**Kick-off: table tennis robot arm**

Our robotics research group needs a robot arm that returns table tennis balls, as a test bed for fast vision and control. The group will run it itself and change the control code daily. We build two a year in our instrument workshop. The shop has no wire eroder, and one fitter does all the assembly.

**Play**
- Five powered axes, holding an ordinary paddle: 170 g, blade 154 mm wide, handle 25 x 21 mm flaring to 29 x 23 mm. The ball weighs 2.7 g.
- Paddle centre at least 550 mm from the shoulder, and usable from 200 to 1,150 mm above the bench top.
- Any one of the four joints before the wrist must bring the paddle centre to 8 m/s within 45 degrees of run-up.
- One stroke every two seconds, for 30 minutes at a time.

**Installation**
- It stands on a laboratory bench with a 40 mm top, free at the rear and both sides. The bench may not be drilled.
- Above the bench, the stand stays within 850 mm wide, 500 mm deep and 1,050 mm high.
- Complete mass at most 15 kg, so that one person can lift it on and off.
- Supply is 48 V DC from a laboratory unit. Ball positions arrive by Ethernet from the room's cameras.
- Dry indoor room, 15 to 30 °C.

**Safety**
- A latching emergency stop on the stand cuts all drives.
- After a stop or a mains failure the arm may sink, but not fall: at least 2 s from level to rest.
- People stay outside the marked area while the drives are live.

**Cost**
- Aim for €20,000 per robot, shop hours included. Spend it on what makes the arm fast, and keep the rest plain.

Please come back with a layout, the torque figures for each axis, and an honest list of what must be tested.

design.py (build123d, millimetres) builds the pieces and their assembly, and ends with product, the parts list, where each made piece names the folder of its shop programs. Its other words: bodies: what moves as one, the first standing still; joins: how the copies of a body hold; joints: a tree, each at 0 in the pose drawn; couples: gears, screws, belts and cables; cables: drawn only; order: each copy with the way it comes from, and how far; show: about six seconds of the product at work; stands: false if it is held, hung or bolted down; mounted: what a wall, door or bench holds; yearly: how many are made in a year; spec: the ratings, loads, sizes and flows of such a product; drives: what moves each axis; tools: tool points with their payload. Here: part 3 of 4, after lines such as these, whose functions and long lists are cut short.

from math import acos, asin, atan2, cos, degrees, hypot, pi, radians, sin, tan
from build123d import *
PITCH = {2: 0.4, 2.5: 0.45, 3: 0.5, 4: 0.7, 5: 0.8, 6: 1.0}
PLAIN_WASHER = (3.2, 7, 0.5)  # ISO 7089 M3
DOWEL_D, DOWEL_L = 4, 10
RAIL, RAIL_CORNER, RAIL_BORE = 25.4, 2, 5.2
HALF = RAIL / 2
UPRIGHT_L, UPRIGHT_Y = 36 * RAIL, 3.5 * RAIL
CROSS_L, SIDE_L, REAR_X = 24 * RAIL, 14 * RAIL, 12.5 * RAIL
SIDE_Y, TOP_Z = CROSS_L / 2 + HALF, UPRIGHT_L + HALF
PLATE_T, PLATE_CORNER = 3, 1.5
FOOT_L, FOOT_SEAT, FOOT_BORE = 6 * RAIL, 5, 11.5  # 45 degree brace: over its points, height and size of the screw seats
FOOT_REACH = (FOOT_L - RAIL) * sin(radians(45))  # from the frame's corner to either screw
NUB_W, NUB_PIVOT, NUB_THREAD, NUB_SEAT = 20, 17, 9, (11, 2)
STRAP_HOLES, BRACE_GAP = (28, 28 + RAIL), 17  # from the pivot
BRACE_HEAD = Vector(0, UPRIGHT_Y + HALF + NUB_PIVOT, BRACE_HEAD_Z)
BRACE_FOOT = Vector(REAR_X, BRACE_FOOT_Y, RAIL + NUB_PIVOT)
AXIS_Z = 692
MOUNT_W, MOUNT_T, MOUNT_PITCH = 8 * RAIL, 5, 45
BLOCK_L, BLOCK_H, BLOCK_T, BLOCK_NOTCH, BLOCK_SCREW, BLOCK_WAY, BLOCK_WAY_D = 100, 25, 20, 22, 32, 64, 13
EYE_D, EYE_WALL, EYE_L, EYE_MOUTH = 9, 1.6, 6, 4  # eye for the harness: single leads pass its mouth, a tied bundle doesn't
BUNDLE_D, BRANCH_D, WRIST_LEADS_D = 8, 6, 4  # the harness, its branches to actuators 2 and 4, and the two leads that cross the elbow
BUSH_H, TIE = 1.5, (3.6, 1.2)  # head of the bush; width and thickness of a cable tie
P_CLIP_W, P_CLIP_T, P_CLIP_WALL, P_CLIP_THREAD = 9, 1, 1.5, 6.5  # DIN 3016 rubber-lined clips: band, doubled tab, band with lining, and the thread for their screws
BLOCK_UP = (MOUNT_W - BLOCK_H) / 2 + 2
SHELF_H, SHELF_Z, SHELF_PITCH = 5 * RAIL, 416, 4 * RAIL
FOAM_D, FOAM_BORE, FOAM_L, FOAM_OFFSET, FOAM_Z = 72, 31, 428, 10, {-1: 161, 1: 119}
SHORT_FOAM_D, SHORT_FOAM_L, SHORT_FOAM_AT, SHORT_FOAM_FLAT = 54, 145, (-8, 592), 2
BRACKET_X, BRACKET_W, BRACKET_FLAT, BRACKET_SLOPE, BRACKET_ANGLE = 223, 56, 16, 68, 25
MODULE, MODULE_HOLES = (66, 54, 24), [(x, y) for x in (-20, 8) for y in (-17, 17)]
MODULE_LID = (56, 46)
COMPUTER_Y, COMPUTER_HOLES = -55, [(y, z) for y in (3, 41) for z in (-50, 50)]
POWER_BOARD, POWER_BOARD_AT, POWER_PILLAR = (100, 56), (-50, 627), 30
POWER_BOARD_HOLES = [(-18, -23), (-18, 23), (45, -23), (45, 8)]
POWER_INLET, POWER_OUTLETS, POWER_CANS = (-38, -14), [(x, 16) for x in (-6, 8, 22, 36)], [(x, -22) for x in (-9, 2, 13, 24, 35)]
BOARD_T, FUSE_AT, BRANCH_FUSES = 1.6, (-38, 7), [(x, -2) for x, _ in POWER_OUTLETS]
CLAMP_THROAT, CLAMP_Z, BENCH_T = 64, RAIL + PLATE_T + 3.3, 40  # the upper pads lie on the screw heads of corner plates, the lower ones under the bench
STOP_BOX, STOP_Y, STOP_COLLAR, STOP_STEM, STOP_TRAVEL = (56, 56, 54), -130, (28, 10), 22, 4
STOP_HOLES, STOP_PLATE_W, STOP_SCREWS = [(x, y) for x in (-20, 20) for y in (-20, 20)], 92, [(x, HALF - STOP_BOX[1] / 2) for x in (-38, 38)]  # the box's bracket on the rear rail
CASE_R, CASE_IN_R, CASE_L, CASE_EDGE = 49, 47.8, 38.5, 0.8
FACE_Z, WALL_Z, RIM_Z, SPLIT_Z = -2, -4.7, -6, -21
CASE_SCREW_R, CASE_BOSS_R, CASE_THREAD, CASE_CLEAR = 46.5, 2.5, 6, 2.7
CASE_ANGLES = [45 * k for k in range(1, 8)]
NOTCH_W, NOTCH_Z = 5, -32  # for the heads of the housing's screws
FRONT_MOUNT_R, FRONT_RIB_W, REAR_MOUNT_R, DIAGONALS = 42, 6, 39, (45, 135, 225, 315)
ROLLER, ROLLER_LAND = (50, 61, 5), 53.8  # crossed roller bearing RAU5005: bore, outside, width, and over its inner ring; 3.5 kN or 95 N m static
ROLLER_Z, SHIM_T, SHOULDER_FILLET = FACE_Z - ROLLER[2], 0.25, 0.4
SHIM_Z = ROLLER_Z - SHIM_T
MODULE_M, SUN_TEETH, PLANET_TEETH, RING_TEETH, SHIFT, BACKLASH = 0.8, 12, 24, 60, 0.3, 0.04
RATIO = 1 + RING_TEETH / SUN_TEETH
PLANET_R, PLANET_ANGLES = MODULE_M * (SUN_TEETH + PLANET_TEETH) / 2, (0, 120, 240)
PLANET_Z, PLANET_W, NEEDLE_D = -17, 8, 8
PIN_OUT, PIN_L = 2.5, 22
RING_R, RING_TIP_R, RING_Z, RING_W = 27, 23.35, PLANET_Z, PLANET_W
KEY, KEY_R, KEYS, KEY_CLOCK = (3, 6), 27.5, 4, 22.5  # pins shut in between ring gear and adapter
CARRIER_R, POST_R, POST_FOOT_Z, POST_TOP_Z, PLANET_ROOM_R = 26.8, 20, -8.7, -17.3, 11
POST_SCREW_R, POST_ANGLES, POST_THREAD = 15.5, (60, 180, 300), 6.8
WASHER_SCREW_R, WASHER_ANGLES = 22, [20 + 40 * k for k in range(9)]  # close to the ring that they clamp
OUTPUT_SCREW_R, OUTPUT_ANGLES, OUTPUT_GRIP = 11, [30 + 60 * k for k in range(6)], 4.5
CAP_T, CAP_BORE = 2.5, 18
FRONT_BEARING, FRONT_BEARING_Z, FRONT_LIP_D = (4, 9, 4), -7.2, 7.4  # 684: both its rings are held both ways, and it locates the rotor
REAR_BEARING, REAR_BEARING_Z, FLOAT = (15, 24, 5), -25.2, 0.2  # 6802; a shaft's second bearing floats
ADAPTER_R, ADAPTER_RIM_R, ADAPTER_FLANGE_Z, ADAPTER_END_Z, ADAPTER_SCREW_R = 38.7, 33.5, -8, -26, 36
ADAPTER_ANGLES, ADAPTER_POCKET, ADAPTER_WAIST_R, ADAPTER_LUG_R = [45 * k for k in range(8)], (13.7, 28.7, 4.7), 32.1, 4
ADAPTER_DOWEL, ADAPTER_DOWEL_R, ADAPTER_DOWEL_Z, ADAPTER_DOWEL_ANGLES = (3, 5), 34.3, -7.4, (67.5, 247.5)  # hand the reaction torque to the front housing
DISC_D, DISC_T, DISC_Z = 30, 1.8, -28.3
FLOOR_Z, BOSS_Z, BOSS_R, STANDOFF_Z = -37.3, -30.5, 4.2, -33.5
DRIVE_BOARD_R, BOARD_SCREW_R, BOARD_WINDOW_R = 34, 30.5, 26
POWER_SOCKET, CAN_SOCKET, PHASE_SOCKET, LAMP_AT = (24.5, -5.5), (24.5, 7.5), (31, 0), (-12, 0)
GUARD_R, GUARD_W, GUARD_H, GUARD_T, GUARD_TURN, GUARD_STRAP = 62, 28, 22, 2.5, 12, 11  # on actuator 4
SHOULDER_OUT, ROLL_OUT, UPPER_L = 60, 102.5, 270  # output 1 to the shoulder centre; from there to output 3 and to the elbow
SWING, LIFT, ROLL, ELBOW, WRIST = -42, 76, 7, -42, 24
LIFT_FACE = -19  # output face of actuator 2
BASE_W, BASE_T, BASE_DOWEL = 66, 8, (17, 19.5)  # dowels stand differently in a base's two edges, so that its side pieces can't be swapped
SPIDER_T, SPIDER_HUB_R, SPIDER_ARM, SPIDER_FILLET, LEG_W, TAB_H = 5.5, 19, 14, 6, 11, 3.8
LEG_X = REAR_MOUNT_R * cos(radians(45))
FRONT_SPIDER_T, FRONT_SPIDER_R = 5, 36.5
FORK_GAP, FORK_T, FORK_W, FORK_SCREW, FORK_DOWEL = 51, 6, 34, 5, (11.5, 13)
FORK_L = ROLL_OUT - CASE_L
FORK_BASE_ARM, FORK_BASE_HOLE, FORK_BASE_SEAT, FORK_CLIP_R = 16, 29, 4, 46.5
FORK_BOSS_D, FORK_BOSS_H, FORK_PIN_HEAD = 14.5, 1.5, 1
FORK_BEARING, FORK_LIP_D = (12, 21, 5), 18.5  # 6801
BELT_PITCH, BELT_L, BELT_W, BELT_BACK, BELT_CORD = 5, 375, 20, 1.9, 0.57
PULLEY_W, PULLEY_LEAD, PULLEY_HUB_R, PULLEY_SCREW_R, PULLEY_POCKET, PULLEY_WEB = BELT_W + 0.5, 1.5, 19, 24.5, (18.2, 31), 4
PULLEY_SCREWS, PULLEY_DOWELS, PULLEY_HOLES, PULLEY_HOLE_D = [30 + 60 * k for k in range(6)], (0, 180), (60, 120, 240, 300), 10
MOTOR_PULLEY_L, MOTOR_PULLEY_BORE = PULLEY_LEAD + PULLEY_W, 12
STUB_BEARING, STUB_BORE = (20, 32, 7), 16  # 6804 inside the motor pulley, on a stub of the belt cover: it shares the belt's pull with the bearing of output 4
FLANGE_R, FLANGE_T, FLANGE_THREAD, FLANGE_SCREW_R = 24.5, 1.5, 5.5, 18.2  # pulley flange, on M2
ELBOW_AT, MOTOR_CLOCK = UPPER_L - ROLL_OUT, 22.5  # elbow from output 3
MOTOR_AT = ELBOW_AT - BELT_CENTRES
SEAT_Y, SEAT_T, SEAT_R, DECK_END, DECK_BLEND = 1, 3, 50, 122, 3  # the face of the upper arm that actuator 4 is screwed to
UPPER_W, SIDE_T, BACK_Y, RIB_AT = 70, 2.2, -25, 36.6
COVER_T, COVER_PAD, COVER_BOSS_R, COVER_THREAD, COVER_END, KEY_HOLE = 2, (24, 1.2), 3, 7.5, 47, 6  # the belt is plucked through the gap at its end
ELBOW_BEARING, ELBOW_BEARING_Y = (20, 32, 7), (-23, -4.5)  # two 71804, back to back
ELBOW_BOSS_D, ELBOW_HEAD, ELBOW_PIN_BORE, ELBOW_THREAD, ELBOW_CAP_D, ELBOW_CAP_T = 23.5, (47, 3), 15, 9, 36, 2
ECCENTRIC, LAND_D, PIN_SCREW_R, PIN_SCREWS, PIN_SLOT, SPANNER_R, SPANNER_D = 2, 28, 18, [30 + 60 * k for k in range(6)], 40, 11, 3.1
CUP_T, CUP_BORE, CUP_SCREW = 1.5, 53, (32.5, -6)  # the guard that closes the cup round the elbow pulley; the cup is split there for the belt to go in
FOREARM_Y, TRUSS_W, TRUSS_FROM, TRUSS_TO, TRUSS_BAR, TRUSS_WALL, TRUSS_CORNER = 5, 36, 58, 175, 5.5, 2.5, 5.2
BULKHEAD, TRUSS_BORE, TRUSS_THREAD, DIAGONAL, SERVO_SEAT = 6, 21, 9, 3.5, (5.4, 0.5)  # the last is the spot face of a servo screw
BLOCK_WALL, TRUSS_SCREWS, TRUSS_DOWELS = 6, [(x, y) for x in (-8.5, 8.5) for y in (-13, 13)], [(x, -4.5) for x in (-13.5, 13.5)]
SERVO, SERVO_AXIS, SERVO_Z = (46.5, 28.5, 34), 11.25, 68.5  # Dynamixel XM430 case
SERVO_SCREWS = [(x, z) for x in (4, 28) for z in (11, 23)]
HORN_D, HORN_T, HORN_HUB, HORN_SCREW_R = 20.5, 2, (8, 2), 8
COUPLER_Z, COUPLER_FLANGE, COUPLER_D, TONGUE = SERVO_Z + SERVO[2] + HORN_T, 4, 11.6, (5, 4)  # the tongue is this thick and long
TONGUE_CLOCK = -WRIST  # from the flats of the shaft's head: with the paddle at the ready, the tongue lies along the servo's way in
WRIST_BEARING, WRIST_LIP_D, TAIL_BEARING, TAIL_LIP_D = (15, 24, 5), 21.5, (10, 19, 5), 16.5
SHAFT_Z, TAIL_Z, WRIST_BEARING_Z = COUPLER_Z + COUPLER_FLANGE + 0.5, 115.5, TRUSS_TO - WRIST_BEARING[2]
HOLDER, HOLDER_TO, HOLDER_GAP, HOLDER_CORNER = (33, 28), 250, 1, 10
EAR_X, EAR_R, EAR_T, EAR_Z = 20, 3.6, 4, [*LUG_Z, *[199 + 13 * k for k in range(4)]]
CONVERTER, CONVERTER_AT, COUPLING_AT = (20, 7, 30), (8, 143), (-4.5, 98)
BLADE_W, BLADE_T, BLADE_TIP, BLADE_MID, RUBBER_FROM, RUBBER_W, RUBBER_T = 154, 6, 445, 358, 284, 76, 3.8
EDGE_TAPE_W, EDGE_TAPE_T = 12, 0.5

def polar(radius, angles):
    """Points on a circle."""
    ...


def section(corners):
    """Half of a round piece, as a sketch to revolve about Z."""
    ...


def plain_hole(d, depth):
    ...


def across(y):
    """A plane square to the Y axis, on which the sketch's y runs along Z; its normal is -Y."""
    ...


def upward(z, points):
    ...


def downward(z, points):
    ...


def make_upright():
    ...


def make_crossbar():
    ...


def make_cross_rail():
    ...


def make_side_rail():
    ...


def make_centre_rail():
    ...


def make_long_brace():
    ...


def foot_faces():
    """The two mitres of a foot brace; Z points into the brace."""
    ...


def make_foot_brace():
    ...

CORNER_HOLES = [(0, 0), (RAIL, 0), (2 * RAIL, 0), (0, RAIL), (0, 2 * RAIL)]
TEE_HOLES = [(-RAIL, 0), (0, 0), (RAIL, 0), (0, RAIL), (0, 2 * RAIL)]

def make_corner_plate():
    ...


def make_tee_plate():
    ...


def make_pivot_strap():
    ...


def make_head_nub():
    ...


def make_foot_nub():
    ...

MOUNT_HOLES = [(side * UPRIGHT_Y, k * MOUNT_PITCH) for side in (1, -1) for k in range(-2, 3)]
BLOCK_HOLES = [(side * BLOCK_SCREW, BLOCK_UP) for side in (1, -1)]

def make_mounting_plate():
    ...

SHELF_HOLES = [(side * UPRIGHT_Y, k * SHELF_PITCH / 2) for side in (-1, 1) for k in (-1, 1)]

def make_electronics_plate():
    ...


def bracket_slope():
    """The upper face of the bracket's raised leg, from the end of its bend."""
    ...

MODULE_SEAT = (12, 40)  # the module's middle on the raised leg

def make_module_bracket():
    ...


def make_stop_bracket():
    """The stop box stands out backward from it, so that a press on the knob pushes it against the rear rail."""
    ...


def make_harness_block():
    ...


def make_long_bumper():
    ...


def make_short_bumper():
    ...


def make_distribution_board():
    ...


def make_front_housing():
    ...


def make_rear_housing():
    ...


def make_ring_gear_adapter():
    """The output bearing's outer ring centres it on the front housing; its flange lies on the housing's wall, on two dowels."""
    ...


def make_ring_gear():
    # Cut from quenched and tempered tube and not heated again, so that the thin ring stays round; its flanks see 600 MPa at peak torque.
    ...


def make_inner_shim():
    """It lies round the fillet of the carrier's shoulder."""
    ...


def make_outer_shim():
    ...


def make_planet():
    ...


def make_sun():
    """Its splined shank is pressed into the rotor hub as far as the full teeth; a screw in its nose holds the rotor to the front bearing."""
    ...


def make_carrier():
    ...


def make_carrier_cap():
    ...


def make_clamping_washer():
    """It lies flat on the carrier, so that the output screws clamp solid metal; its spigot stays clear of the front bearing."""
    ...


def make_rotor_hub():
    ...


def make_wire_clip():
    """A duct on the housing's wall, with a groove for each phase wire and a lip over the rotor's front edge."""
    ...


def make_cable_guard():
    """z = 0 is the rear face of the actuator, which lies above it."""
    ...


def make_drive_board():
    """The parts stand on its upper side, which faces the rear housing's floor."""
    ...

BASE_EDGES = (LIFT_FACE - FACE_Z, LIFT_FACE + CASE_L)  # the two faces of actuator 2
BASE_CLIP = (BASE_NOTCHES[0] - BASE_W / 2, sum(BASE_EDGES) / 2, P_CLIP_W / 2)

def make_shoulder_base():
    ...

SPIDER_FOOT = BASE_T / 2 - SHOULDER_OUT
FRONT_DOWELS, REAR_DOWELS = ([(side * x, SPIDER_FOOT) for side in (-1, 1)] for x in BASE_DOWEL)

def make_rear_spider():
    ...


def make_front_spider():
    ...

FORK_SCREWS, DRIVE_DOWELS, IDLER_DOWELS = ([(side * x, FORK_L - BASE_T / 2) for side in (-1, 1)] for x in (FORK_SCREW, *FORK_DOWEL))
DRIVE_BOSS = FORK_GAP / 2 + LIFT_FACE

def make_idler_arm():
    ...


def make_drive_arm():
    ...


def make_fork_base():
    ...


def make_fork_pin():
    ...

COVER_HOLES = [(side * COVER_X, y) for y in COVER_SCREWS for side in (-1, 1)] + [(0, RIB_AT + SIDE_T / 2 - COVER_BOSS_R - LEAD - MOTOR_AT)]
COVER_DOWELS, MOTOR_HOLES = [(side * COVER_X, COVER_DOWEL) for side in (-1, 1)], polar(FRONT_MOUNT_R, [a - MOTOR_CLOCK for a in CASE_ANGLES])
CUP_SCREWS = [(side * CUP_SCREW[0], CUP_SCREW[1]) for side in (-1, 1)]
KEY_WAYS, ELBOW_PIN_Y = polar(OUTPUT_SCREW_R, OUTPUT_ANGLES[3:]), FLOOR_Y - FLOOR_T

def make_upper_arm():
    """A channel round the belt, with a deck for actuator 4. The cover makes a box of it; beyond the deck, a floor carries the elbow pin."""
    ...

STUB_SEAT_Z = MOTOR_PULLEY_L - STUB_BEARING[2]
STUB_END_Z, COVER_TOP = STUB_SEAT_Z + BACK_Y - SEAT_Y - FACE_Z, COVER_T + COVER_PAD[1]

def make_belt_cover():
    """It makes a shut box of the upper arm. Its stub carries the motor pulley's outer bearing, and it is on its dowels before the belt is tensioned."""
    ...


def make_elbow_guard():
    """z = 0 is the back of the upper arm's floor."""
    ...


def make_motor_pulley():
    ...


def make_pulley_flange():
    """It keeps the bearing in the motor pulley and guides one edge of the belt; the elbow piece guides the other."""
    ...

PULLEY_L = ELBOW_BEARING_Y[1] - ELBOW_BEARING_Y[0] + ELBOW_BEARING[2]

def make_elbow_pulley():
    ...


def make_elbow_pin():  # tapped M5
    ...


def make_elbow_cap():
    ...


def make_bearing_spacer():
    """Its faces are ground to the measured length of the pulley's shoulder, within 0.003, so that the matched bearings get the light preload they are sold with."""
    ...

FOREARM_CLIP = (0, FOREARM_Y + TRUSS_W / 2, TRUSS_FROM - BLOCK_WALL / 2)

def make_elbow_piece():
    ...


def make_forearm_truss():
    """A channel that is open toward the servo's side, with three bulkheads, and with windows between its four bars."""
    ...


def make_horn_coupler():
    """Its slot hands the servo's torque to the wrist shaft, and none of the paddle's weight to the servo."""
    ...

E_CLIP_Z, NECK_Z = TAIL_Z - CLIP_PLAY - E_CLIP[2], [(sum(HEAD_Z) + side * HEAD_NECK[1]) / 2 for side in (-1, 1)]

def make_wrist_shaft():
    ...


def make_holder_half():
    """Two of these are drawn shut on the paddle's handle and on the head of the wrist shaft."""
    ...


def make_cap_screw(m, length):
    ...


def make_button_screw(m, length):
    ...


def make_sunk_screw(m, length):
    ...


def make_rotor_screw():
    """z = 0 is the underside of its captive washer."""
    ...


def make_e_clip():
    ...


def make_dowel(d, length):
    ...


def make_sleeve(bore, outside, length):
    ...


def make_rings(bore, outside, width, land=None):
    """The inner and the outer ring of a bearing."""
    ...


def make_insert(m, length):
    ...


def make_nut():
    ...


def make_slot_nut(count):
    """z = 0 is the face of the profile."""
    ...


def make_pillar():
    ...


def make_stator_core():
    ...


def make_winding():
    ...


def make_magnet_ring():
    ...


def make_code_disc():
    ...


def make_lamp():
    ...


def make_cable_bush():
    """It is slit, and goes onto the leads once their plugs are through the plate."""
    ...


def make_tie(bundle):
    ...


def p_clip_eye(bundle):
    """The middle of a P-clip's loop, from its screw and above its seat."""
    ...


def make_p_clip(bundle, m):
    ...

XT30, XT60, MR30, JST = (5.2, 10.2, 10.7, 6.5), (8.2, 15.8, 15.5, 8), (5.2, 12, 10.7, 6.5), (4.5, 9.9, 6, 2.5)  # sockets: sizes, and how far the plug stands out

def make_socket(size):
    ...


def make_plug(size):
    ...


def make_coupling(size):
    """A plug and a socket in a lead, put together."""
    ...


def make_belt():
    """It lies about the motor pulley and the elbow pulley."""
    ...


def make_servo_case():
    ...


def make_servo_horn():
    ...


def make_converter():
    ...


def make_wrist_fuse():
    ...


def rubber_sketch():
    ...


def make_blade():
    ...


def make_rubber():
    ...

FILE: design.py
def make_edge_tape():
    with BuildPart() as part:
        with BuildSketch(across(0)):
            add(rubber_sketch())
            offset(amount=EDGE_TAPE_T)
            add(rubber_sketch(), mode=Mode.SUBTRACT)
            Rectangle(BLADE_W, RUBBER_FROM + 1, align=(Align.CENTER, Align.MIN), mode=Mode.SUBTRACT)
        extrude(amount=EDGE_TAPE_W / 2, both=True)
    return part.part


COMPUTER_PILLAR, COMPUTER_JACK = 26, (-36, 9, 52)


def make_computer():
    """z = 0 is the face of the electronics plate."""
    standing = (Align.CENTER, Align.CENTER, Align.MIN)
    with BuildPart() as part:
        with Locations((0, 0, COMPUTER_PILLAR)):
            Box(90, 126, 12, align=standing)
        with Locations((0, COMPUTER_JACK[1], COMPUTER_PILLAR + 12)):
            Box(90, 52, 22, align=(Align.CENTER, Align.MIN, Align.MIN))
        with Locations(*[(x, 0, COMPUTER_PILLAR + 24) for x in range(-18, 42, 8)]):  # cooling fins
            Box(4, 130, 10, align=standing, mode=Mode.SUBTRACT)
        with Locations(*COMPUTER_HOLES):
            Cylinder(3, COMPUTER_PILLAR, align=standing)
        with upward(0, COMPUTER_HOLES):
            add(plain_hole(3, 8), mode=Mode.SUBTRACT)
        with Locations((COMPUTER_JACK[0], COMPUTER_JACK[1], COMPUTER_JACK[2] - 2)):  # RJ45 jack
            Box(11.7, 24, 8, mode=Mode.SUBTRACT)
    return part.part


def make_network_plug():
    with BuildPart() as part:
        Box(11.7, 12, 8, align=(Align.CENTER, Align.MIN, Align.CENTER))
        Box(13, 24, 10, align=(Align.CENTER, Align.MAX, Align.CENTER))
    return part.part


def make_power_module():
    length, width, height = MODULE
    with BuildPart() as part:
        Box(length, width, height, align=(Align.CENTER, Align.CENTER, Align.MIN))
        with Locations(*[(x, side * width / 2, 3) for x in range(-24, 25, 6) for side in (-1, 1)]):  # cooling ribs
            Box(3, 6, height - 6, align=(Align.CENTER, Align.CENTER, Align.MIN), mode=Mode.SUBTRACT)
        chamfer(part.edges().group_by(Axis.Z)[-1], 1)
        with BuildSketch(Plane.XY.offset(height)):  # seam of the lid
            RectangleRounded(*MODULE_LID, 2)
            offset(amount=-0.8, mode=Mode.SUBTRACT)
        extrude(amount=-1, mode=Mode.SUBTRACT)
        with Locations((0, 0, height)), GridLocations(MODULE_LID[0] - 8, MODULE_LID[1] - 8, 2, 2):  # heads of the lid's screws
            Cylinder(2.2, 2.4)
        with upward(0, MODULE_HOLES):
            add(plain_hole(3, 7), mode=Mode.SUBTRACT)
    return part.part


def make_terminal_block():
    with BuildPart() as part:
        Box(12, 46, 15, align=(Align.MAX, Align.CENTER, Align.MIN))
        with downward(15, [(-6, (k - 2.5) * 7.5) for k in range(6)]):
            add(plain_hole(4, 3), mode=Mode.SUBTRACT)
    return part.part


def make_stop_box():
    with BuildPart() as part:
        with BuildSketch():
            RectangleRounded(*STOP_BOX[:2], 6)
        extrude(amount=STOP_BOX[2])
        with downward(STOP_BOX[2], [(0, 0)]):
            Cylinder(STOP_COLLAR[0] / 2, STOP_COLLAR[1], align=(Align.CENTER, Align.CENTER, Align.MIN))
        with downward(STOP_BOX[2] + STOP_COLLAR[1], [(0, 0)]):
            add(plain_hole(STOP_STEM + 0.2, 2 * STOP_COLLAR[1]), mode=Mode.SUBTRACT)
        with upward(0, STOP_HOLES):
            add(plain_hole(3, 8), mode=Mode.SUBTRACT)
    return part.part


def make_stop_button():
    """z = 0 is the top of the box."""
    head = STOP_COLLAR[1] + STOP_TRAVEL
    with BuildPart() as part:
        revolve(section([(0, -5), (STOP_STEM / 2, -5), (STOP_STEM / 2, head), (STOP_COLLAR[0] / 2, head), (20, head + 2), (20, 32, 3), (0, 34)]), Axis.Z)
    return part.part


PAD_H, JAW_T, JAW_H, CLAMP_BAR, CLAMP_OPENING, CLAMP_GRIP_L = 11, 22, 64, (16, 4), 150, 85
CLAMP_BAR_L, CLAMP_BAR_TOP, JAW_PANEL = CLAMP_OPENING + 2 * JAW_H, JAW_H - 6, (24, 32)


def make_clamp_jaw():
    """z = 0 is the face of its pad; the bar stands CLAMP_THROAT away along X."""
    bar = CLAMP_THROAT
    with BuildPart() as part:
        with BuildSketch(Plane.XZ) as outline:
            Polygon((-11, PAD_H), (11, PAD_H), (bar - 18, 20), (bar + 15, 20), (bar + 15, JAW_H), (bar - 24, JAW_H), (-11, PAD_H + 9), align=None)
            fillet(outline.vertices(), 3)
        extrude(amount=JAW_T / 2, both=True)
        fillet(part.faces().filter_by(Axis.Y).edges(), 1.5)
        with Locations((0, 0, PAD_H)):  # peg for the pad
            Cylinder(4, 6, align=(Align.CENTER, Align.CENTER, Align.MAX))
        for side in (-1, 1):
            with BuildSketch(Plane.XZ.offset(side * JAW_T / 2)):
                Polygon((4, 18), (22, 21), (22, 40), (4, 25), align=None)
                Polygon((27, 22), (45, 25), (45, 58), (41, 58), (27, 45), align=None)
            extrude(amount=-side * 7, mode=Mode.SUBTRACT)
            with BuildSketch(Plane.XZ.offset(side * JAW_T / 2)), Locations((bar, JAW_H - 6)):  # sunk panel over the bar
                RectangleRounded(*JAW_PANEL, 2, align=(Align.CENTER, Align.MAX))
            extrude(amount=-side * 2, mode=Mode.SUBTRACT)
        add(make_clamp_bar(), mode=Mode.SUBTRACT)
    return part.part


def make_clamp_slider():
    """The sliding jaw, drawn as one with its grip and its trigger; z = 0 is the face of its pad."""
    with BuildPart() as part:
        add(make_clamp_jaw())
        with BuildSketch(Plane.XZ):
            for z, width, angle in ((27, 9, -12), (JAW_H - 11, 20, 6)):
                with Locations(Pos(CLAMP_THROAT + 10, z) * Rot(0, 0, angle)):
                    RectangleRounded(CLAMP_GRIP_L, width, 4, align=(Align.MIN, Align.CENTER))
        extrude(amount=JAW_T / 2 - 2, both=True)
        with Locations((CLAMP_THROAT, 0)):
            Box(*CLAMP_BAR, 2 * CLAMP_OPENING, mode=Mode.SUBTRACT)
    return part.part


def make_clamp_bar():
    with BuildPart() as part:
        with Locations((CLAMP_THROAT, 0, CLAMP_BAR_TOP)):
            Box(*CLAMP_BAR, CLAMP_BAR_L, align=(Align.CENTER, Align.CENTER, Align.MAX))
    return part.part


def make_clamp_pad():
    with BuildPart() as part:
        Box(36, 28, PAD_H, align=(Align.CENTER, Align.CENTER, Align.MIN))
        chamfer(part.edges().group_by(Axis.Z)[-1], 3)
        with downward(PAD_H, [(0, 0)]):
            add(plain_hole(8, 6), mode=Mode.SUBTRACT)
    return part.part


# ======================================================================== Where things stand

X, Y, Z = Vector(1, 0, 0), Vector(0, 1, 0), Vector(0, 0, 1)
SIDES = ((1, -1), (2, 1))  # copy number, sign of y
OVER = Rot(180, 0, 0)
BENCH_Z = CLAMP_BAR_L - CLAMP_BAR_TOP - CLAMP_Z  # the bench top, above the lower ends of the clamps' bars
STAND = Pos(0, 0, BENCH_Z) * Rot(0, 0, 90)  # the stand's own frame, on the bench top: X runs from the uprights to the rear, Y from one upright to the other


def frame(origin, x_dir, z_dir):
    return Location(Plane(origin, x_dir, z_dir))


def on_stand(origin, x_dir=X, z_dir=Z):
    return STAND * frame(origin, x_dir, z_dir)


def facing(y):
    """Like across(y), with its normal along +Y."""
    return frame((0, y, 0), -X, Y)


def spots(place, points, z=0):
    return [place * Pos(x, y, z) for x, y in points]


def brace_frames(side):
    """The long brace, and for each of its ends the nub and the pivot (X along the brace, Z along the pivot)."""
    head, foot = (Vector(p.X, side * p.Y, p.Z) for p in (BRACE_HEAD, BRACE_FOOT))
    way = (foot - head).normalized()
    upper = Y.cross(way).normalized()
    lower = way.cross(upper) * (1 if way.cross(upper).Z > 0 else -1)
    nubs = [on_stand(head - Y * side * NUB_PIVOT, upper, Y * side), on_stand(foot - Z * NUB_PIVOT, (lower.X, lower.Y, 0), Z)]
    return on_stand((head + foot) / 2, upper, way), nubs, [(head, way, upper), (foot, -way, lower)]


BRACES = {n: brace_frames(s) for n, s in SIDES}
RAILS = {"Crossbar-1": on_stand((0, 0, TOP_Z), X, Y), "Centre rail-1": on_stand((REAR_X / 2, 0, HALF), Y, X)}
for n, s in SIDES:
    RAILS |= {f"Upright-{n}": on_stand((0, s * UPRIGHT_Y, RAIL + UPRIGHT_L / 2)), f"Cross rail-{n}": on_stand(((n - 1) * REAR_X, 0, HALF), X, Y),
              f"Side rail-{n}": on_stand((SIDE_L / 2 - HALF, s * SIDE_Y, HALF), Y, X), f"Long brace-{n}": BRACES[n][0]}
MOUNT = on_stand((-HALF, 0, AXIS_Z), -Y, -X)
SHELF = on_stand((HALF, 0, SHELF_Z), Y, X)
COMPUTER = SHELF * Pos(COMPUTER_Y, 0, PLATE_T)
BOARD = on_stand((POWER_PILLAR - HALF, *POWER_BOARD_AT), Y, X)
BOARD_TOP = BOARD * Pos(0, 0, BOARD_T)
BRACKET = on_stand((BRACKET_X, -SIDE_Y, RAIL))
POWER_MODULE = BRACKET * bracket_slope().location * Pos(*MODULE_SEAT)
TERMINALS = POWER_MODULE * Pos(-MODULE[0] / 2, 0, MODULE[2] - 15)
CLAMPS = [on_stand((x, side * SIDE_Y, CLAMP_Z)) * Rot(0, 0, turn) for x, side, turn in ((14, -1, -22), (302, -1, 38), (302, 1, -38))]  # the third, at the far rear corner
SLIDERS = [clamp * Pos(0, 0, -CLAMP_Z - BENCH_T) * OVER for clamp in CLAMPS]
LEAD_COUPLING, INLET_PLUG = on_stand((108, -166, 104), Z.cross(Vector(-8, 5, 1)).cross(Vector(-8, 5, 1)), (-8, 5, 1)), on_stand((156, -222, XT60[0] / 2), Z, Y)
STOP_BRACKET, BUSH = on_stand((REAR_X + HALF, STOP_Y, STOP_BOX[1] / 2), Y, X), MOUNT * Pos(-BLOCK_WAY, BLOCK_UP, MOUNT_T)
STOP_STATION, STOP_SEATS = STOP_BRACKET * Pos(0, 0, PLATE_T), spots(STOP_BRACKET, STOP_SCREWS)
NETWORK_PLUG = COMPUTER * Pos(COMPUTER_JACK[0], COMPUTER_JACK[1], COMPUTER_JACK[2] - 2)

# Each corner plate: its corner hole, the way and the rail of its three-hole leg and of its two-hole leg, and its normal.
CORNERS = [corner for n, s in SIDES for corner in (
    (Vector(0, s * SIDE_Y, RAIL), X, f"Side rail-{n}", Y * -s, "Cross rail-1", Z),
    (Vector(REAR_X, s * SIDE_Y, RAIL), -X, f"Side rail-{n}", Y * -s, "Cross rail-2", Z),
    (Vector(-HALF, s * UPRIGHT_Y, HALF), Y * s, "Cross rail-1", Z, f"Upright-{n}", -X),
    (Vector(-HALF, s * UPRIGHT_Y, TOP_Z), -Z, f"Upright-{n}", Y * -s, "Crossbar-1", -X))]
CORNER_PLATES = [on_stand(at, a if a.cross(b).dot(normal) > 0 else b, normal) for at, a, _, b, _, normal in CORNERS]
TEE_PLATES = [on_stand(((n - 1) * REAR_X, 0, RAIL), Y * s, Z) for n, s in SIDES]
FOOT_BRACES = [on_stand((0, s * (UPRIGHT_Y + HALF + FOOT_REACH / 2), RAIL + FOOT_REACH / 2), (0, s, 1), (0, s, -1)) for _, s in SIDES]
FOOT_SEATS = [brace * mitre.location for brace in FOOT_BRACES for mitre in foot_faces()]
NUBS = [nub_place for n, _ in SIDES for nub_place in BRACES[n][1]]
STRAPS = [on_stand(at + axis * k * HALF, way, axis * k) for n, _ in SIDES for at, way, axis in BRACES[n][2] for k in (-1, 1)]

# Slot nuts, each with the rail that it is slid into.
TRIPLE_NUTS = [(name, on_stand(at + a * RAIL, a, normal)) for at, a, name, _, _, normal in CORNERS] + [(f"Cross rail-{k + 1}", tee) for k, tee in enumerate(TEE_PLATES)]
DOUBLE_NUTS = [(name, on_stand(at + b * 1.5 * RAIL, b, normal)) for at, _, _, b, name, normal in CORNERS] + [("Centre rail-1", tee * Pos(0, 1.5 * RAIL) * Rot(0, 0, 90)) for tee in TEE_PLATES]
DOUBLE_NUTS += [(f"Long brace-{k // 4 + 1}", strap * Pos(sum(STRAP_HOLES) / 2, 0)) for k, strap in enumerate(STRAPS)] + [("Side rail-1", BRACKET)]
SLOT_NUTS = [(f"Upright-{1 if place.position.X > 0 else 2}", place * Rot(0, 0, 90)) for place in spots(MOUNT, MOUNT_HOLES) + spots(SHELF, SHELF_HOLES)]
for n, s in SIDES:
    for rail_name, seat, along, normal in ((f"Upright-{n}", FOOT_SEATS[2 * n - 2], Z, Y * s), ("Cross rail-1", FOOT_SEATS[2 * n - 1], Y, Z),
                                           (f"Upright-{n}", NUBS[2 * n - 2], Z, Y * s), ("Cross rail-2", NUBS[2 * n - 1], Y, Z)):
        SLOT_NUTS.append((rail_name, on_stand((STAND.inverse() * seat).position, along, normal)))
SLOT_NUTS += [("Cross rail-2", seat) for seat in STOP_SEATS]

CENTRE = on_stand((-HALF - MOUNT_T - CASE_L - SHOULDER_OUT, 0, AXIS_Z), -Z, -X)
SHOULDER = CENTRE * Rot(0, 0, SWING)
FORK = SHOULDER * Rot(0, LIFT, 0)
UPPER = FORK * Pos(0, 0, ROLL_OUT) * Rot(0, 0, ROLL)
ELBOW_AXIS = UPPER * Pos(0, 0, ELBOW_AT)
FORE = ELBOW_AXIS * Rot(0, ELBOW, 0)
TRUSS = FORE * Pos(0, FOREARM_Y, 0)
HAND = TRUSS * Rot(0, 0, WRIST)
HORN = HAND * Rot(0, 0, TONGUE_CLOCK)
SHOULDER_BASE, FORK_BASE = SHOULDER * Pos(0, 0, -SHOULDER_OUT), FORK * Pos(0, 0, FORK_L - BASE_T)
FRONT_SPIDER, REAR_SPIDER = SHOULDER * across(BASE_EDGES[0]).location, SHOULDER * facing(BASE_EDGES[1])
DRIVE_ARM, IDLER_ARM = FORK * across(LIFT_FACE).location, FORK * facing(FORK_GAP / 2)
IDLER_BEARING = Pos(0, 0, SPIDER_T + FORK_BOSS_H)
ELBOW_PULLEY_AT = FORE * facing(ELBOW_BEARING_Y[0])
SERVO_AT = TRUSS * Pos(0, 0, SERVO_Z)
COVER, MOTOR_SEAT = (UPPER * across(y).location * Pos(0, MOTOR_AT) for y in (BACK_Y, SEAT_Y - SEAT_T))
ELBOW_GUARD, ELBOW_LAND = (UPPER * across(ELBOW_PIN_Y).location * Pos(x, ELBOW_AT) for x in (0, ECCENTRIC))
WRIST_CONVERTER = TRUSS * Pos(CONVERTER_AT[0], (TRUSS_W + CONVERTER[1]) / 2, CONVERTER_AT[1])
WRIST_COUPLING = TRUSS * Pos(COUPLING_AT[0], (TRUSS_W + XT30[0]) / 2, COUPLING_AT[1]) * Rot(0, 0, 90)

# The four actuators: where each housing stands, and how far its output is turned in it.
CASES = [CENTRE * Pos(0, 0, -SHOULDER_OUT), SHOULDER * frame((0, LIFT_FACE, 0), -Z, -Y), FORK * Pos(0, 0, ROLL_OUT) * Rot(0, 0, 180),
         UPPER * across(SEAT_Y + FACE_Z).location * Pos(0, MOTOR_AT) * Rot(0, 0, -MOTOR_CLOCK)]
TURNS = [SWING + 90, 180 - LIFT, ROLL - 180, 0]
OUTPUTS = [case * Rot(0, 0, turn) for case, turn in zip(CASES, TURNS)]
ROTORS = [case * Rot(0, 0, RATIO * turn + 180 / SUN_TEETH) for case, turn in zip(CASES, TURNS)]
PLANET_RATIO = -RING_TEETH / PLANET_TEETH
PLANETS = [output * Rot(0, 0, a) * Pos(PLANET_R, 0, PLANET_Z) * Rot(0, 0, PLANET_RATIO * turn) for output, turn in zip(OUTPUTS, TURNS) for a in PLANET_ANGLES]
DRIVE_BOARDS = [case * Pos(0, 0, STANDOFF_Z + BOARD_T) * OVER for case in CASES]
POWER_PLUGS = [board * Pos(*POWER_SOCKET, BOARD_T) for board in DRIVE_BOARDS] + spots(BOARD_TOP, POWER_OUTLETS)
CAN_PLUGS = [board * Pos(*CAN_SOCKET, BOARD_T) for board in DRIVE_BOARDS] + [place * Rot(0, 0, 90) for place in spots(BOARD_TOP, POWER_CANS)]
PHASE_PLUGS = [board * Pos(*PHASE_SOCKET, BOARD_T) for board in DRIVE_BOARDS]
GUARD = CASES[3] * Pos(0, 0, -CASE_L)
INLET = BOARD_TOP * Pos(*POWER_INLET)


def on_lead(place, point, heading, side):
    """A tie or sleeve: Z runs along its bundle, and its lock lies toward this side."""
    along = Vector(heading)
    return place * frame(point, along.cross(side).cross(along), along)


def clip_at(link, place, point, toward, normal, bundle, onward):
    """A P-clip with its link, its seat, and its eye, whose Z runs onward along the bundle."""
    seat, (reach, radius) = place * frame(point, toward, normal), p_clip_eye(bundle)
    return link, seat, seat * frame((reach, 0, radius), X, Y * onward)


# Every loop that a joint winds is clamped at both ends, so that no plug takes its pull: on the stand by ties at the eye and behind the bush, on the arm by screwed P-clips.
# The fork's clip takes the harness in along the lift axis, which keeps the loop beside the sweep of the fork and off actuator 1.
MOTOR_BOSSES = [(x, SEAT_Y + FACE_Z + CASE_L, MOTOR_AT + z) for x, z in polar(REAR_MOUNT_R, [a - MOTOR_CLOCK for a in DIAGONALS[1:3]])]
CLIPS = {"Harness clip-1": clip_at("fork", FORK_BASE, (*polar(FORK_CLIP_R, DIAGONALS)[2], 0), -X, -Z, BUNDLE_D, 1),
         "Branch clip-1": clip_at("shoulder", SHOULDER_BASE, BASE_CLIP, Z, -X, BRANCH_D, 1),
         "Branch clip-2": clip_at("upper arm", UPPER, MOTOR_BOSSES[1], X - Z, Y, BRANCH_D, -1),
         "Elbow clip-1": clip_at("upper arm", UPPER, MOTOR_BOSSES[0], 2 * X - Z, Y, WRIST_LEADS_D, -1),
         "Forearm clip-1": clip_at("forearm", FORE, FOREARM_CLIP, X, Y, WRIST_LEADS_D, -1)}
CLIP_SEATS, CLIP_EYES = [seat for _, seat, _ in CLIPS.values()], [(link, eye) for link, _, eye in CLIPS.values()]
EYE, EYE_ENDS = MOUNT * Pos(0, BLOCK_UP + (BLOCK_H + EYE_D) / 2, MOUNT_T + EYE_L / 2), [side * (EYE_L + TIE[0] + 1) / 2 for side in (-1, 1)]
HARNESS_TIES = [*[("stand", EYE * Pos(0, 0, z)) for z in EYE_ENDS], ("stand", on_lead(STAND, (-60, -3, 807), (-10, -1, 3), -Y)),
                ("shoulder", on_lead(SHOULDER, (-76, -80, 9), (7, -2, 7), Y - X)), ("fork", on_lead(FORK, (-33, -98, 49), (-4, 7, 6), -X))]
BRANCH_TIES = [("stand", BUSH * Pos(0, 0, -MOUNT_T - 1 - TIE[0] / 2)), ("shoulder", on_lead(SHOULDER, (-80, -70, -44), (-4, 7, 6), -Z)),
               ("fork", on_lead(FORK, (-84, 24, 78), (-1, 10, 1), -X)), ("upper arm", on_lead(UPPER, (-69, 94, 0), (4, 1, 9), Y))]
FUSE_PLACE = on_lead(UPPER, (-2, 49, 80), (-6, -5, 6), Y)


def each(places, radius, angles, z):
    return [spot for place in places for spot in spots(place, polar(radius, angles), z)]


if __name__ == "__main__":
    upright, cross_rail, side_rail, long_brace, foot_brace = make_upright(), make_cross_rail(), make_side_rail(), make_long_brace(), make_foot_brace()
    corner_plate, tee_plate, strap, head_nub, foot_nub, long_bumper = make_corner_plate(), make_tee_plate(), make_pivot_strap(), make_head_nub(), make_foot_nub(), make_long_bumper()
    slot_nut, double_nut, triple_nut, pillar, nut = make_slot_nut(1), make_slot_nut(2), make_slot_nut(3), make_pillar(), make_nut()
    clamp_head, clamp_slider, clamp_bar, clamp_pad = make_clamp_jaw(), make_clamp_slider(), make_clamp_bar(), make_clamp_pad()
    harness_tie, branch_tie, branch_clip = make_tie(BUNDLE_D), make_tie(BRANCH_D), make_p_clip(BRANCH_D, 4)
    front_housing, rear_housing, adapter, ring_gear, wire_clip = make_front_housing(), make_rear_housing(), make_ring_gear_adapter(), make_ring_gear(), make_wire_clip()
    carrier, carrier_cap, washer, planet, sun, rotor_hub = make_carrier(), make_carrier_cap(), make_clamping_washer(), make_planet(), make_sun(), make_rotor_hub()
    stator_core, winding, magnet_ring, code_disc, drive_board, lamp = make_stator_core(), make_winding(), make_magnet_ring(), make_code_disc(), make_drive_board(), make_lamp()
    power_socket, power_plug, can_socket, can_plug = make_socket(XT30), make_plug(XT30), make_socket(JST), make_plug(JST)
    phase_socket, phase_plug, rotor_screw = make_socket(MR30), make_plug(MR30), make_rotor_screw()
    fork_bearing, stub_bearing, wrist_bearing, tail_bearing = make_rings(*FORK_BEARING), make_rings(*STUB_BEARING), make_rings(*WRIST_BEARING), make_rings(*TAIL_BEARING)
    roller, front_bearing, rear_bearing, elbow_bearing = make_rings(*ROLLER, ROLLER_LAND), make_rings(*FRONT_BEARING), make_rings(*REAR_BEARING), make_rings(*ELBOW_BEARING)
    needles, planet_pin, dowel = make_sleeve(DOWEL_D + 0.03, NEEDLE_D, PLANET_W), make_dowel(DOWEL_D, PIN_L), make_dowel(DOWEL_D, DOWEL_L)

    small_dowel, adapter_dowel, inner_shim, outer_shim = make_dowel(*KEY), make_dowel(*ADAPTER_DOWEL), make_inner_shim(), make_outer_shim()
    holder_half, rubber, insert_m4, plain_washer = make_holder_half(), make_rubber(), make_insert(4, 6), make_sleeve(*PLAIN_WASHER)
    cap = {size: make_cap_screw(*size) for size in ((2, 6), (2.5, 16), (3, 8), (3, 10), (4, 12), (6, 12))}
    button = {size: make_button_screw(*size) for size in ((2.5, 6), (3, 6), (3, 8), (3, 12), (4, 6), (4, 8), (4, 12), (6, 10), (6, 12), (6, 30))}
    sunk = {size: make_sunk_screw(*size) for size in ((2, 6), (3, 6), (3, 8), (3, 10), (4, 12), (5, 12))}
    assembly = Compound(children=[
        *[RAILS[f"Upright-{n}"] * upright for n, _ in SIDES],  # Upright
        RAILS["Crossbar-1"] * make_crossbar(),  # Crossbar-1
        *[RAILS[f"Cross rail-{n}"] * cross_rail for n, _ in SIDES],  # Cross rail
        *[RAILS[f"Side rail-{n}"] * side_rail for n, _ in SIDES],  # Side rail
        RAILS["Centre rail-1"] * make_centre_rail(),  # Centre rail-1
        *[RAILS[f"Long brace-{n}"] * long_brace for n, _ in SIDES],  # Long brace
        *[place * foot_brace for place in FOOT_BRACES],  # Foot brace
        *[place * corner_plate for place in CORNER_PLATES],  # Corner plate
        *[place * tee_plate for place in TEE_PLATES],  # Tee plate
        *[place * head_nub for place in NUBS[::2]],  # Head nub
        *[place * foot_nub for place in NUBS[1::2]],  # Foot nub
        *[place * strap for place in STRAPS],  # Pivot strap
        *[place * triple_nut for _, place in TRIPLE_NUTS],  # Triple slot nut
        *[place * double_nut for _, place in DOUBLE_NUTS],  # Double slot nut
        *[place * slot_nut for _, place in SLOT_NUTS],  # Slot nut
        *[spot * button[6, 10] for place in CORNER_PLATES for spot in spots(place, CORNER_HOLES, PLATE_T)],  # Corner screw
        *[spot * button[6, 10] for place in TEE_PLATES for spot in spots(place, TEE_HOLES, PLATE_T)],  # Tee screw
        *[place * Pos(x, 0, PLATE_T) * button[6, 10] for place in STRAPS for x in (0, *STRAP_HOLES)],  # Strap screw
        *[place * Pos(0, 0, RAIL - NUB_SEAT[1]) * button[6, 30] for place in NUBS],  # Nub screw
        *[place * Pos(0, 0, FOOT_SEAT) * cap[6, 12] for place in FOOT_SEATS],  # Foot screw
        MOUNT * make_mounting_plate(),  # Mounting plate-1
        *[spot * button[6, 12] for spot in spots(MOUNT, MOUNT_HOLES, MOUNT_T)],  # Mounting screw
        MOUNT * Pos(0, BLOCK_UP, MOUNT_T) * make_harness_block(),  # Harness block-1
        BUSH * make_cable_bush(),  # Cable bush-1
        *[spot * OVER * insert_m4 for spot in spots(MOUNT, BLOCK_HOLES, MOUNT_T)],  # Block insert
        *[spot * OVER * cap[4, 12] for spot in spots(MOUNT, BLOCK_HOLES + polar(REAR_MOUNT_R, DIAGONALS))],  # Back screw
        SHELF * make_electronics_plate(),  # Electronics plate-1
        *[spot * button[6, 10] for spot in spots(SHELF, SHELF_HOLES, PLATE_T) + spots(BRACKET, [(-HALF, 0), (HALF, 0)], PLATE_T)],  # Plate screw
        COMPUTER * make_computer(),  # Computer-1
        NETWORK_PLUG * make_network_plug(),  # Network plug-1
        *[spot * OVER * button[3, 8] for spot in spots(COMPUTER, COMPUTER_HOLES, -PLATE_T) + spots(POWER_MODULE, MODULE_HOLES, -PLATE_T)],  # Unit screw
        *[spot * pillar for spot in spots(BOARD, POWER_BOARD_HOLES, -POWER_PILLAR)],  # Pillar
        BOARD * make_distribution_board(),  # Distribution board-1
        *[spot * button[3, 8] for spot in spots(BOARD_TOP, POWER_BOARD_HOLES)],  # Pillar screw
        INLET * make_socket(XT60),  # Inlet socket-1
        INLET * make_plug(XT60),  # Inlet plug-1
        *[place * make_coupling(XT60) for place in (LEAD_COUPLING, INLET_PLUG)],  # Lead coupling
        BRACKET * make_module_bracket(),  # Module bracket-1
        POWER_MODULE * make_power_module(),  # Power module-1
        TERMINALS * make_terminal_block(),  # Terminal block-1
        STOP_BRACKET * make_stop_bracket(),  # Stop bracket-1
        *[seat * Pos(0, 0, PLATE_T) * button[6, 10] for seat in STOP_SEATS],  # Stop bracket screw
        *[spot * OVER * sunk[3, 8] for spot in spots(STOP_BRACKET, STOP_HOLES)],  # Stop box screw
        STOP_STATION * make_stop_box(),  # Stop box-1
        STOP_STATION * Pos(0, 0, STOP_BOX[2]) * make_stop_button(),  # Stop button-1
        *[on_stand((0, s * UPRIGHT_Y, FOAM_Z[s] + FOAM_L / 2)) * Rot(90 + 90 * s, 0, 0) * long_bumper for _, s in SIDES],  # Long bumper
        on_stand((SHORT_FOAM_FLAT - HALF - MOUNT_T - SHORT_FOAM_D / 2, *SHORT_FOAM_AT), X, Y) * make_short_bumper(),  # Short bumper-1
        *[place * clamp_head for place in CLAMPS],  # Clamp jaw
        *[place * clamp_bar for place in CLAMPS],  # Clamp bar
        *[place * clamp_slider for place in SLIDERS],  # Clamp slider
        *[place * clamp_pad for place in CLAMPS + SLIDERS],  # Clamp pad
        *[place * harness_tie for _, place in HARNESS_TIES],  # Harness tie
        *[place * branch_tie for _, place in BRANCH_TIES],  # Branch tie
        *[case * front_housing for case in CASES],  # Front housing
        *[case * rear_housing for case in CASES],  # Rear housing
        *[case * adapter for case in CASES],  # Ring gear adapter
        *[case * Pos(0, 0, RING_Z) * ring_gear for case in CASES],  # Ring gear
        *[spot * small_dowel for spot in each(CASES, KEY_R, [KEY_CLOCK + k * 360 / KEYS for k in range(KEYS)], RING_Z)],  # Ring key
        *[case * stator_core for case in CASES],  # Stator core
        *[case * winding for case in CASES],  # Stator winding
        *[case * wire_clip for case in CASES],  # Wire clip
        *[place * drive_board for place in DRIVE_BOARDS],  # Drive board
        *[place * Pos(*LAMP_AT, BOARD_T) * lamp for place in DRIVE_BOARDS],  # Status lamp
        *[place * power_socket for place in POWER_PLUGS],  # Power socket
        *[place * power_plug for place in POWER_PLUGS],  # Power plug
        *[place * can_socket for place in CAN_PLUGS],  # CAN socket
        *[place * can_plug for place in CAN_PLUGS],  # CAN plug
        *[place * phase_socket for place in PHASE_PLUGS],  # Phase socket
        *[place * phase_plug for place in PHASE_PLUGS],  # Phase plug
        *[case * Pos(0, 0, ROLLER_Z) * roller[1] for case in CASES],  # Output bearing outer ring
        *[case * Pos(0, 0, REAR_BEARING_Z) * rear_bearing[1] for case in CASES],  # Rear bearing outer ring
        *[case * Pos(0, 0, SHIM_Z) * outer_shim for case in CASES],  # Outer shim
        *[spot * adapter_dowel for spot in each(CASES, ADAPTER_DOWEL_R, ADAPTER_DOWEL_ANGLES, ADAPTER_DOWEL_Z)],  # Adapter dowel
        *[spot * sunk[3, 6] for spot in each(CASES, ADAPTER_SCREW_R, ADAPTER_ANGLES, FACE_Z)],  # Adapter screw
        *[spot * OVER * cap[2.5, 16] for spot in each(CASES, CASE_SCREW_R, CASE_ANGLES, NOTCH_Z)],  # Housing screw
        *[spot * cap[2, 6] for spot in each(CASES, BOARD_SCREW_R, DIAGONALS, STANDOFF_Z + BOARD_T)],  # Board screw
        *[output * carrier for output in OUTPUTS],  # Carrier
        *[output * Pos(0, 0, POST_TOP_Z - CAP_T) * carrier_cap for output in OUTPUTS],  # Carrier cap
        *[output * washer for output in OUTPUTS],  # Clamping washer
        *[output * Pos(0, 0, ROLLER_Z) * roller[0] for output in OUTPUTS],  # Output bearing inner ring
        *[output * Pos(0, 0, FRONT_BEARING_Z) * front_bearing[1] for output in OUTPUTS],  # Front bearing outer ring
        *[spot * planet_pin for spot in each(OUTPUTS, PLANET_R, PLANET_ANGLES, PIN_OUT - PIN_L)],  # Planet pin
        *[output * Pos(0, 0, SHIM_Z) * inner_shim for output in OUTPUTS],  # Inner shim
        *[spot * sunk[3, 6] for spot in each(OUTPUTS, WASHER_SCREW_R, WASHER_ANGLES, 0)],  # Washer screw
        *[spot * OVER * sunk[3, 8] for spot in each(OUTPUTS, POST_SCREW_R, POST_ANGLES, POST_TOP_Z - CAP_T)],  # Carrier screw
        *[spot * cap[4, 12] for spot in each(OUTPUTS, OUTPUT_SCREW_R, OUTPUT_ANGLES, OUTPUT_GRIP)],  # Output screw
        *[place * planet for place in PLANETS],  # Planet
        *[place * needles for place in PLANETS],  # Needle bearing
        *[rotor * sun for rotor in ROTORS],  # Sun
        *[rotor * rotor_hub for rotor in ROTORS],  # Rotor hub
        *[rotor * magnet_ring for rotor in ROTORS],  # Magnet ring
        *[rotor * Pos(0, 0, DISC_Z - DISC_T) * code_disc for rotor in ROTORS],  # Code disc
        *[rotor * Pos(0, 0, FRONT_BEARING_Z + FRONT_BEARING[2]) * rotor_screw for rotor in ROTORS],  # Rotor screw
        *[rotor * Pos(0, 0, FRONT_BEARING_Z) * front_bearing[0] for rotor in ROTORS],  # Front bearing inner ring
        *[rotor * Pos(0, 0, REAR_BEARING_Z) * rear_bearing[0] for rotor in ROTORS],  # Rear bearing inner ring
        SHOULDER_BASE * make_shoulder_base(),  # Shoulder base-1
        FRONT_SPIDER * make_front_spider(),  # Front spider-1
        REAR_SPIDER * make_rear_spider(),  # Rear spider-1
        *[spot * dowel for place, holes in ((FRONT_SPIDER, FRONT_DOWELS), (REAR_SPIDER, REAR_DOWELS)) for spot in spots(place, holes, -DOWEL_L / 2)],  # Spider dowel
        *[place * Pos(side * LEG_X, SPIDER_FOOT, t) * button[4, 12] for place, t in ((FRONT_SPIDER, FRONT_SPIDER_T), (REAR_SPIDER, SPIDER_T)) for side in (-1, 1)],  # Leg screw
        *[spot * sunk[3, 10] for spot in each([FRONT_SPIDER], FRONT_MOUNT_R, DIAGONALS, FRONT_SPIDER_T)],  # Front spider screw
        *[spot * sunk[4, 12] for spot in each([REAR_SPIDER], REAR_MOUNT_R, DIAGONALS, SPIDER_T)],  # Rear spider screw
        REAR_SPIDER * IDLER_BEARING * fork_bearing[0],  # Fork bearing inner ring-1
        IDLER_ARM * Pos(0, 0, FORK_T - FORK_BEARING[2]) * fork_bearing[1],  # Fork bearing outer ring-1
        REAR_SPIDER * IDLER_BEARING * Pos(0, 0, FORK_BEARING[2]) * make_fork_pin(),  # Fork pin-1
        REAR_SPIDER * IDLER_BEARING * Pos(0, 0, FORK_BEARING[2] + FORK_PIN_HEAD) * sunk[4, 12],  # Fork pin screw-1
        DRIVE_ARM * make_drive_arm(),  # Drive arm-1
        IDLER_ARM * make_idler_arm(),  # Idler arm-1
        FORK_BASE * make_fork_base(),  # Fork base-1
        *[spot * dowel for place, holes, z in ((DRIVE_ARM, DRIVE_DOWELS, DRIVE_BOSS), (IDLER_ARM, IDLER_DOWELS, 0)) for spot in spots(place, holes, z - DOWEL_L / 2)],  # Fork dowel
        *[spot * button[4, 12] for place, z in ((DRIVE_ARM, DRIVE_BOSS), (IDLER_ARM, 0)) for spot in spots(place, FORK_SCREWS, z + FORK_T)],  # Fork screw
        *[spot * OVER * cap[4, 12] for spot in each([FORK_BASE], REAR_MOUNT_R, DIAGONALS, BASE_T - FORK_BASE_SEAT)],  # Fork base screw
        CLIP_SEATS[0] * make_p_clip(BUNDLE_D, 4),  # Harness clip-1
        *[seat * branch_clip for seat in CLIP_SEATS[1:3]],  # Branch clip
        CLIP_SEATS[3] * make_p_clip(WRIST_LEADS_D, 4),  # Elbow clip-1
        CLIP_SEATS[4] * make_p_clip(WRIST_LEADS_D, 3),  # Forearm clip-1
        *[seat * Pos(0, 0, P_CLIP_T) * button[4, 6] for seat in CLIP_SEATS[:4]],  # Clip screw
        CLIP_SEATS[4] * Pos(0, 0, P_CLIP_T) * button[3, 6],  # Forearm clip screw-1
        UPPER * make_upper_arm(),  # Upper arm-1
        *[spot * cap[3, 8] for spot in spots(MOTOR_SEAT, MOTOR_HOLES)],  # Motor screw
        GUARD * make_cable_guard(),  # Cable guard-1
        *[spot * OVER * button[4, 8] for spot in each([GUARD], REAR_MOUNT_R, DIAGONALS[::3], -GUARD_T)],  # Guard screw
        OUTPUTS[3] * make_motor_pulley(),  # Motor pulley-1
        OUTPUTS[3] * Pos(0, 0, MOTOR_PULLEY_L) * make_pulley_flange(),  # Pulley flange-1
        *[spot * sunk[2, 6] for spot in each(OUTPUTS[3:], FLANGE_SCREW_R, DIAGONALS, MOTOR_PULLEY_L + FLANGE_T)],  # Flange screw
        UPPER * across(SEAT_Y + FACE_Z).location * Pos(0, MOTOR_AT, PULLEY_LEAD + (PULLEY_W - BELT_W) / 2) * make_belt(),  # Belt-1
        COVER * make_belt_cover(),  # Belt cover-1
        *[spot * button[3, 8] for spot in spots(COVER, COVER_HOLES, COVER_T)],  # Cover screw
        *[spot * small_dowel for spot in spots(COVER, COVER_DOWELS, COVER_T - KEY[1])],  # Cover dowel
        OUTPUTS[3] * Pos(0, 0, STUB_SEAT_Z) * stub_bearing[1],  # Pulley bearing outer ring-1
        COVER * Pos(0, 0, STUB_END_Z) * stub_bearing[0],  # Pulley bearing inner ring-1
        FUSE_PLACE * make_wrist_fuse(),  # Wrist fuse-1
        ELBOW_AXIS * facing(ELBOW_PIN_Y) * make_elbow_pin(),  # Elbow pin-1
        *[spot * cap[3, 8] for spot in each([ELBOW_LAND], PIN_SCREW_R, PIN_SCREWS, ELBOW_HEAD[1] + PLAIN_WASHER[2])],  # Elbow pin screw
        *[spot * plain_washer for spot in each([ELBOW_LAND], PIN_SCREW_R, PIN_SCREWS, ELBOW_HEAD[1])],  # Elbow pin washer
        ELBOW_GUARD * make_elbow_guard(),  # Elbow guard-1
        *[spot * button[3, 6] for spot in spots(ELBOW_GUARD, CUP_SCREWS, CUP_T)],  # Elbow guard screw
        *[ELBOW_AXIS * facing(y) * elbow_bearing[0] for y in ELBOW_BEARING_Y],  # Elbow bearing inner ring
        *[FORE * facing(y) * elbow_bearing[1] for y in ELBOW_BEARING_Y],  # Elbow bearing outer ring
        ELBOW_AXIS * facing(ELBOW_BEARING_Y[0] + ELBOW_BEARING[2]) * make_bearing_spacer(),  # Bearing spacer-1
        ELBOW_AXIS * facing(ELBOW_BEARING_Y[0] + PULLEY_L) * make_elbow_cap(),  # Elbow cap-1
        ELBOW_AXIS * facing(ELBOW_BEARING_Y[0] + PULLEY_L + ELBOW_CAP_T) * sunk[5, 12],  # Elbow screw-1
        ELBOW_PULLEY_AT * make_elbow_pulley(),  # Elbow pulley-1
        *[spot * OVER * cap[3, 10] for spot in each([ELBOW_PULLEY_AT], PULLEY_SCREW_R, PULLEY_SCREWS, PULLEY_W - PULLEY_WEB)],  # Pulley screw
        *[spot * dowel for spot in each([ELBOW_PULLEY_AT], PULLEY_SCREW_R, PULLEY_DOWELS, PULLEY_W - DOWEL_L / 2)],  # Pulley dowel
        FORE * make_elbow_piece(),  # Elbow piece-1
        TRUSS * make_forearm_truss(),  # Forearm truss-1
        *[spot * dowel for spot in spots(TRUSS, TRUSS_DOWELS, TRUSS_FROM - DOWEL_L / 2)],  # Truss dowel
        *[spot * OVER * button[4, 12] for spot in spots(TRUSS, TRUSS_SCREWS, TRUSS_FROM - BLOCK_WALL)],  # Truss screw
        SERVO_AT * make_servo_case(),  # Wrist servo-1
        *[SERVO_AT * frame((x, side * (TRUSS_W / 2 - SERVO_SEAT[1]), z), X, Y * side) * button[2.5, 6] for side in (-1, 1) for x, z in SERVO_SCREWS],  # Servo screw
        WRIST_CONVERTER * make_converter(),  # Wrist converter-1
        WRIST_COUPLING * make_coupling(XT30),  # Wrist coupling-1
        TRUSS * Pos(0, 0, WRIST_BEARING_Z) * wrist_bearing[1],  # Wrist bearing outer ring-1
        HAND * Pos(0, 0, WRIST_BEARING_Z) * wrist_bearing[0],  # Wrist bearing inner ring-1

        TRUSS * Pos(0, 0, TAIL_Z) * tail_bearing[1],  # Tail bearing outer ring-1
        HAND * Pos(0, 0, TAIL_Z) * tail_bearing[0],  # Tail bearing inner ring-1
        HORN * Pos(0, 0, SERVO_Z + SERVO[2]) * make_servo_horn(),  # Servo horn-1
        HORN * Pos(0, 0, COUPLER_Z) * make_horn_coupler(),  # Horn coupler-1
        *[spot * cap[2, 6] for spot in each([HORN], HORN_SCREW_R, DIAGONALS, COUPLER_Z + COUPLER_FLANGE)],  # Horn screw
        HAND * make_wrist_shaft(),  # Wrist shaft-1
        TRUSS * frame((0, 0, E_CLIP_Z), -X, Z) * make_e_clip(),  # Shaft clip-1
        *[HAND * Rot(0, 0, turn) * holder_half for turn in (0, 180)],  # Holder half
        *[HAND * frame((x, HOLDER_GAP / 2 + EAR_T, z), X, Y) * button[3, 12] for x in (-EAR_X, EAR_X) for z in EAR_Z],  # Holder screw
        *[HAND * frame((x, -HOLDER_GAP / 2 - EAR_T, z), X, -Y) * nut for x in (-EAR_X, EAR_X) for z in EAR_Z],  # Holder nut
        HAND * make_blade(),  # Paddle blade-1
        HAND * Pos(0, BLADE_T / 2 + RUBBER_T, 0) * rubber,  # Red rubber-1
        HAND * Pos(0, -BLADE_T / 2, 0) * rubber,  # Black rubber-1
        HAND * make_edge_tape(),  # Edge tape-1
    ])


# ======================================================================== The product


def ids(name, first, last=None):
    return [f"{name}-{k}" for k in range(first, (last or first) + 1)]


def of(name, n, count=1):
    """The copies of a piece in actuator n."""
    return ids(name, (n - 1) * count + 1, n * count)


def at(place, *point):
    return [round(v, 3) for v in (place * Pos(*point)).position]


def way(place, *direction):
    return [round(v, 5) for v in ((place * Pos(*direction)).position - place.position).normalized()]


def case_parts(n):
    single = ("Front housing", "Rear housing", "Ring gear adapter", "Ring gear", "Stator core", "Stator winding", "Wire clip", "Status lamp", "Drive board",
              "Power socket", "Power plug", "CAN socket", "CAN plug", "Phase socket", "Phase plug", "Output bearing outer ring", "Outer shim", "Rear bearing outer ring")
    return [f"{name}-{n}" for name in single] + of("Ring key", n, KEYS) + of("Adapter dowel", n, 2) + of("Adapter screw", n, 8) + of("Housing screw", n, 7) + of("Board screw", n, 4)


def output_parts(n):
    single = ("Carrier", "Carrier cap", "Clamping washer", "Output bearing inner ring", "Inner shim", "Front bearing outer ring")
    return [f"{name}-{n}" for name in single] + of("Planet pin", n, 3) + of("Washer screw", n, len(WASHER_ANGLES)) + of("Carrier screw", n, 3) + of("Output screw", n, 6)


def put(copies, place=None, *direction, travel=30):
    return {"put": [copies] if isinstance(copies, str) else copies} | ({"from": way(place, *direction), "travel": travel} if place else {})


def made(folder, material, finish):
    return {"folder": folder, "material": material, "finish": finish}


def tapped(m, start, end):
    return {"male": False, "d": m, "pitch": PITCH[m], "from": list(start), "to": list(end)}
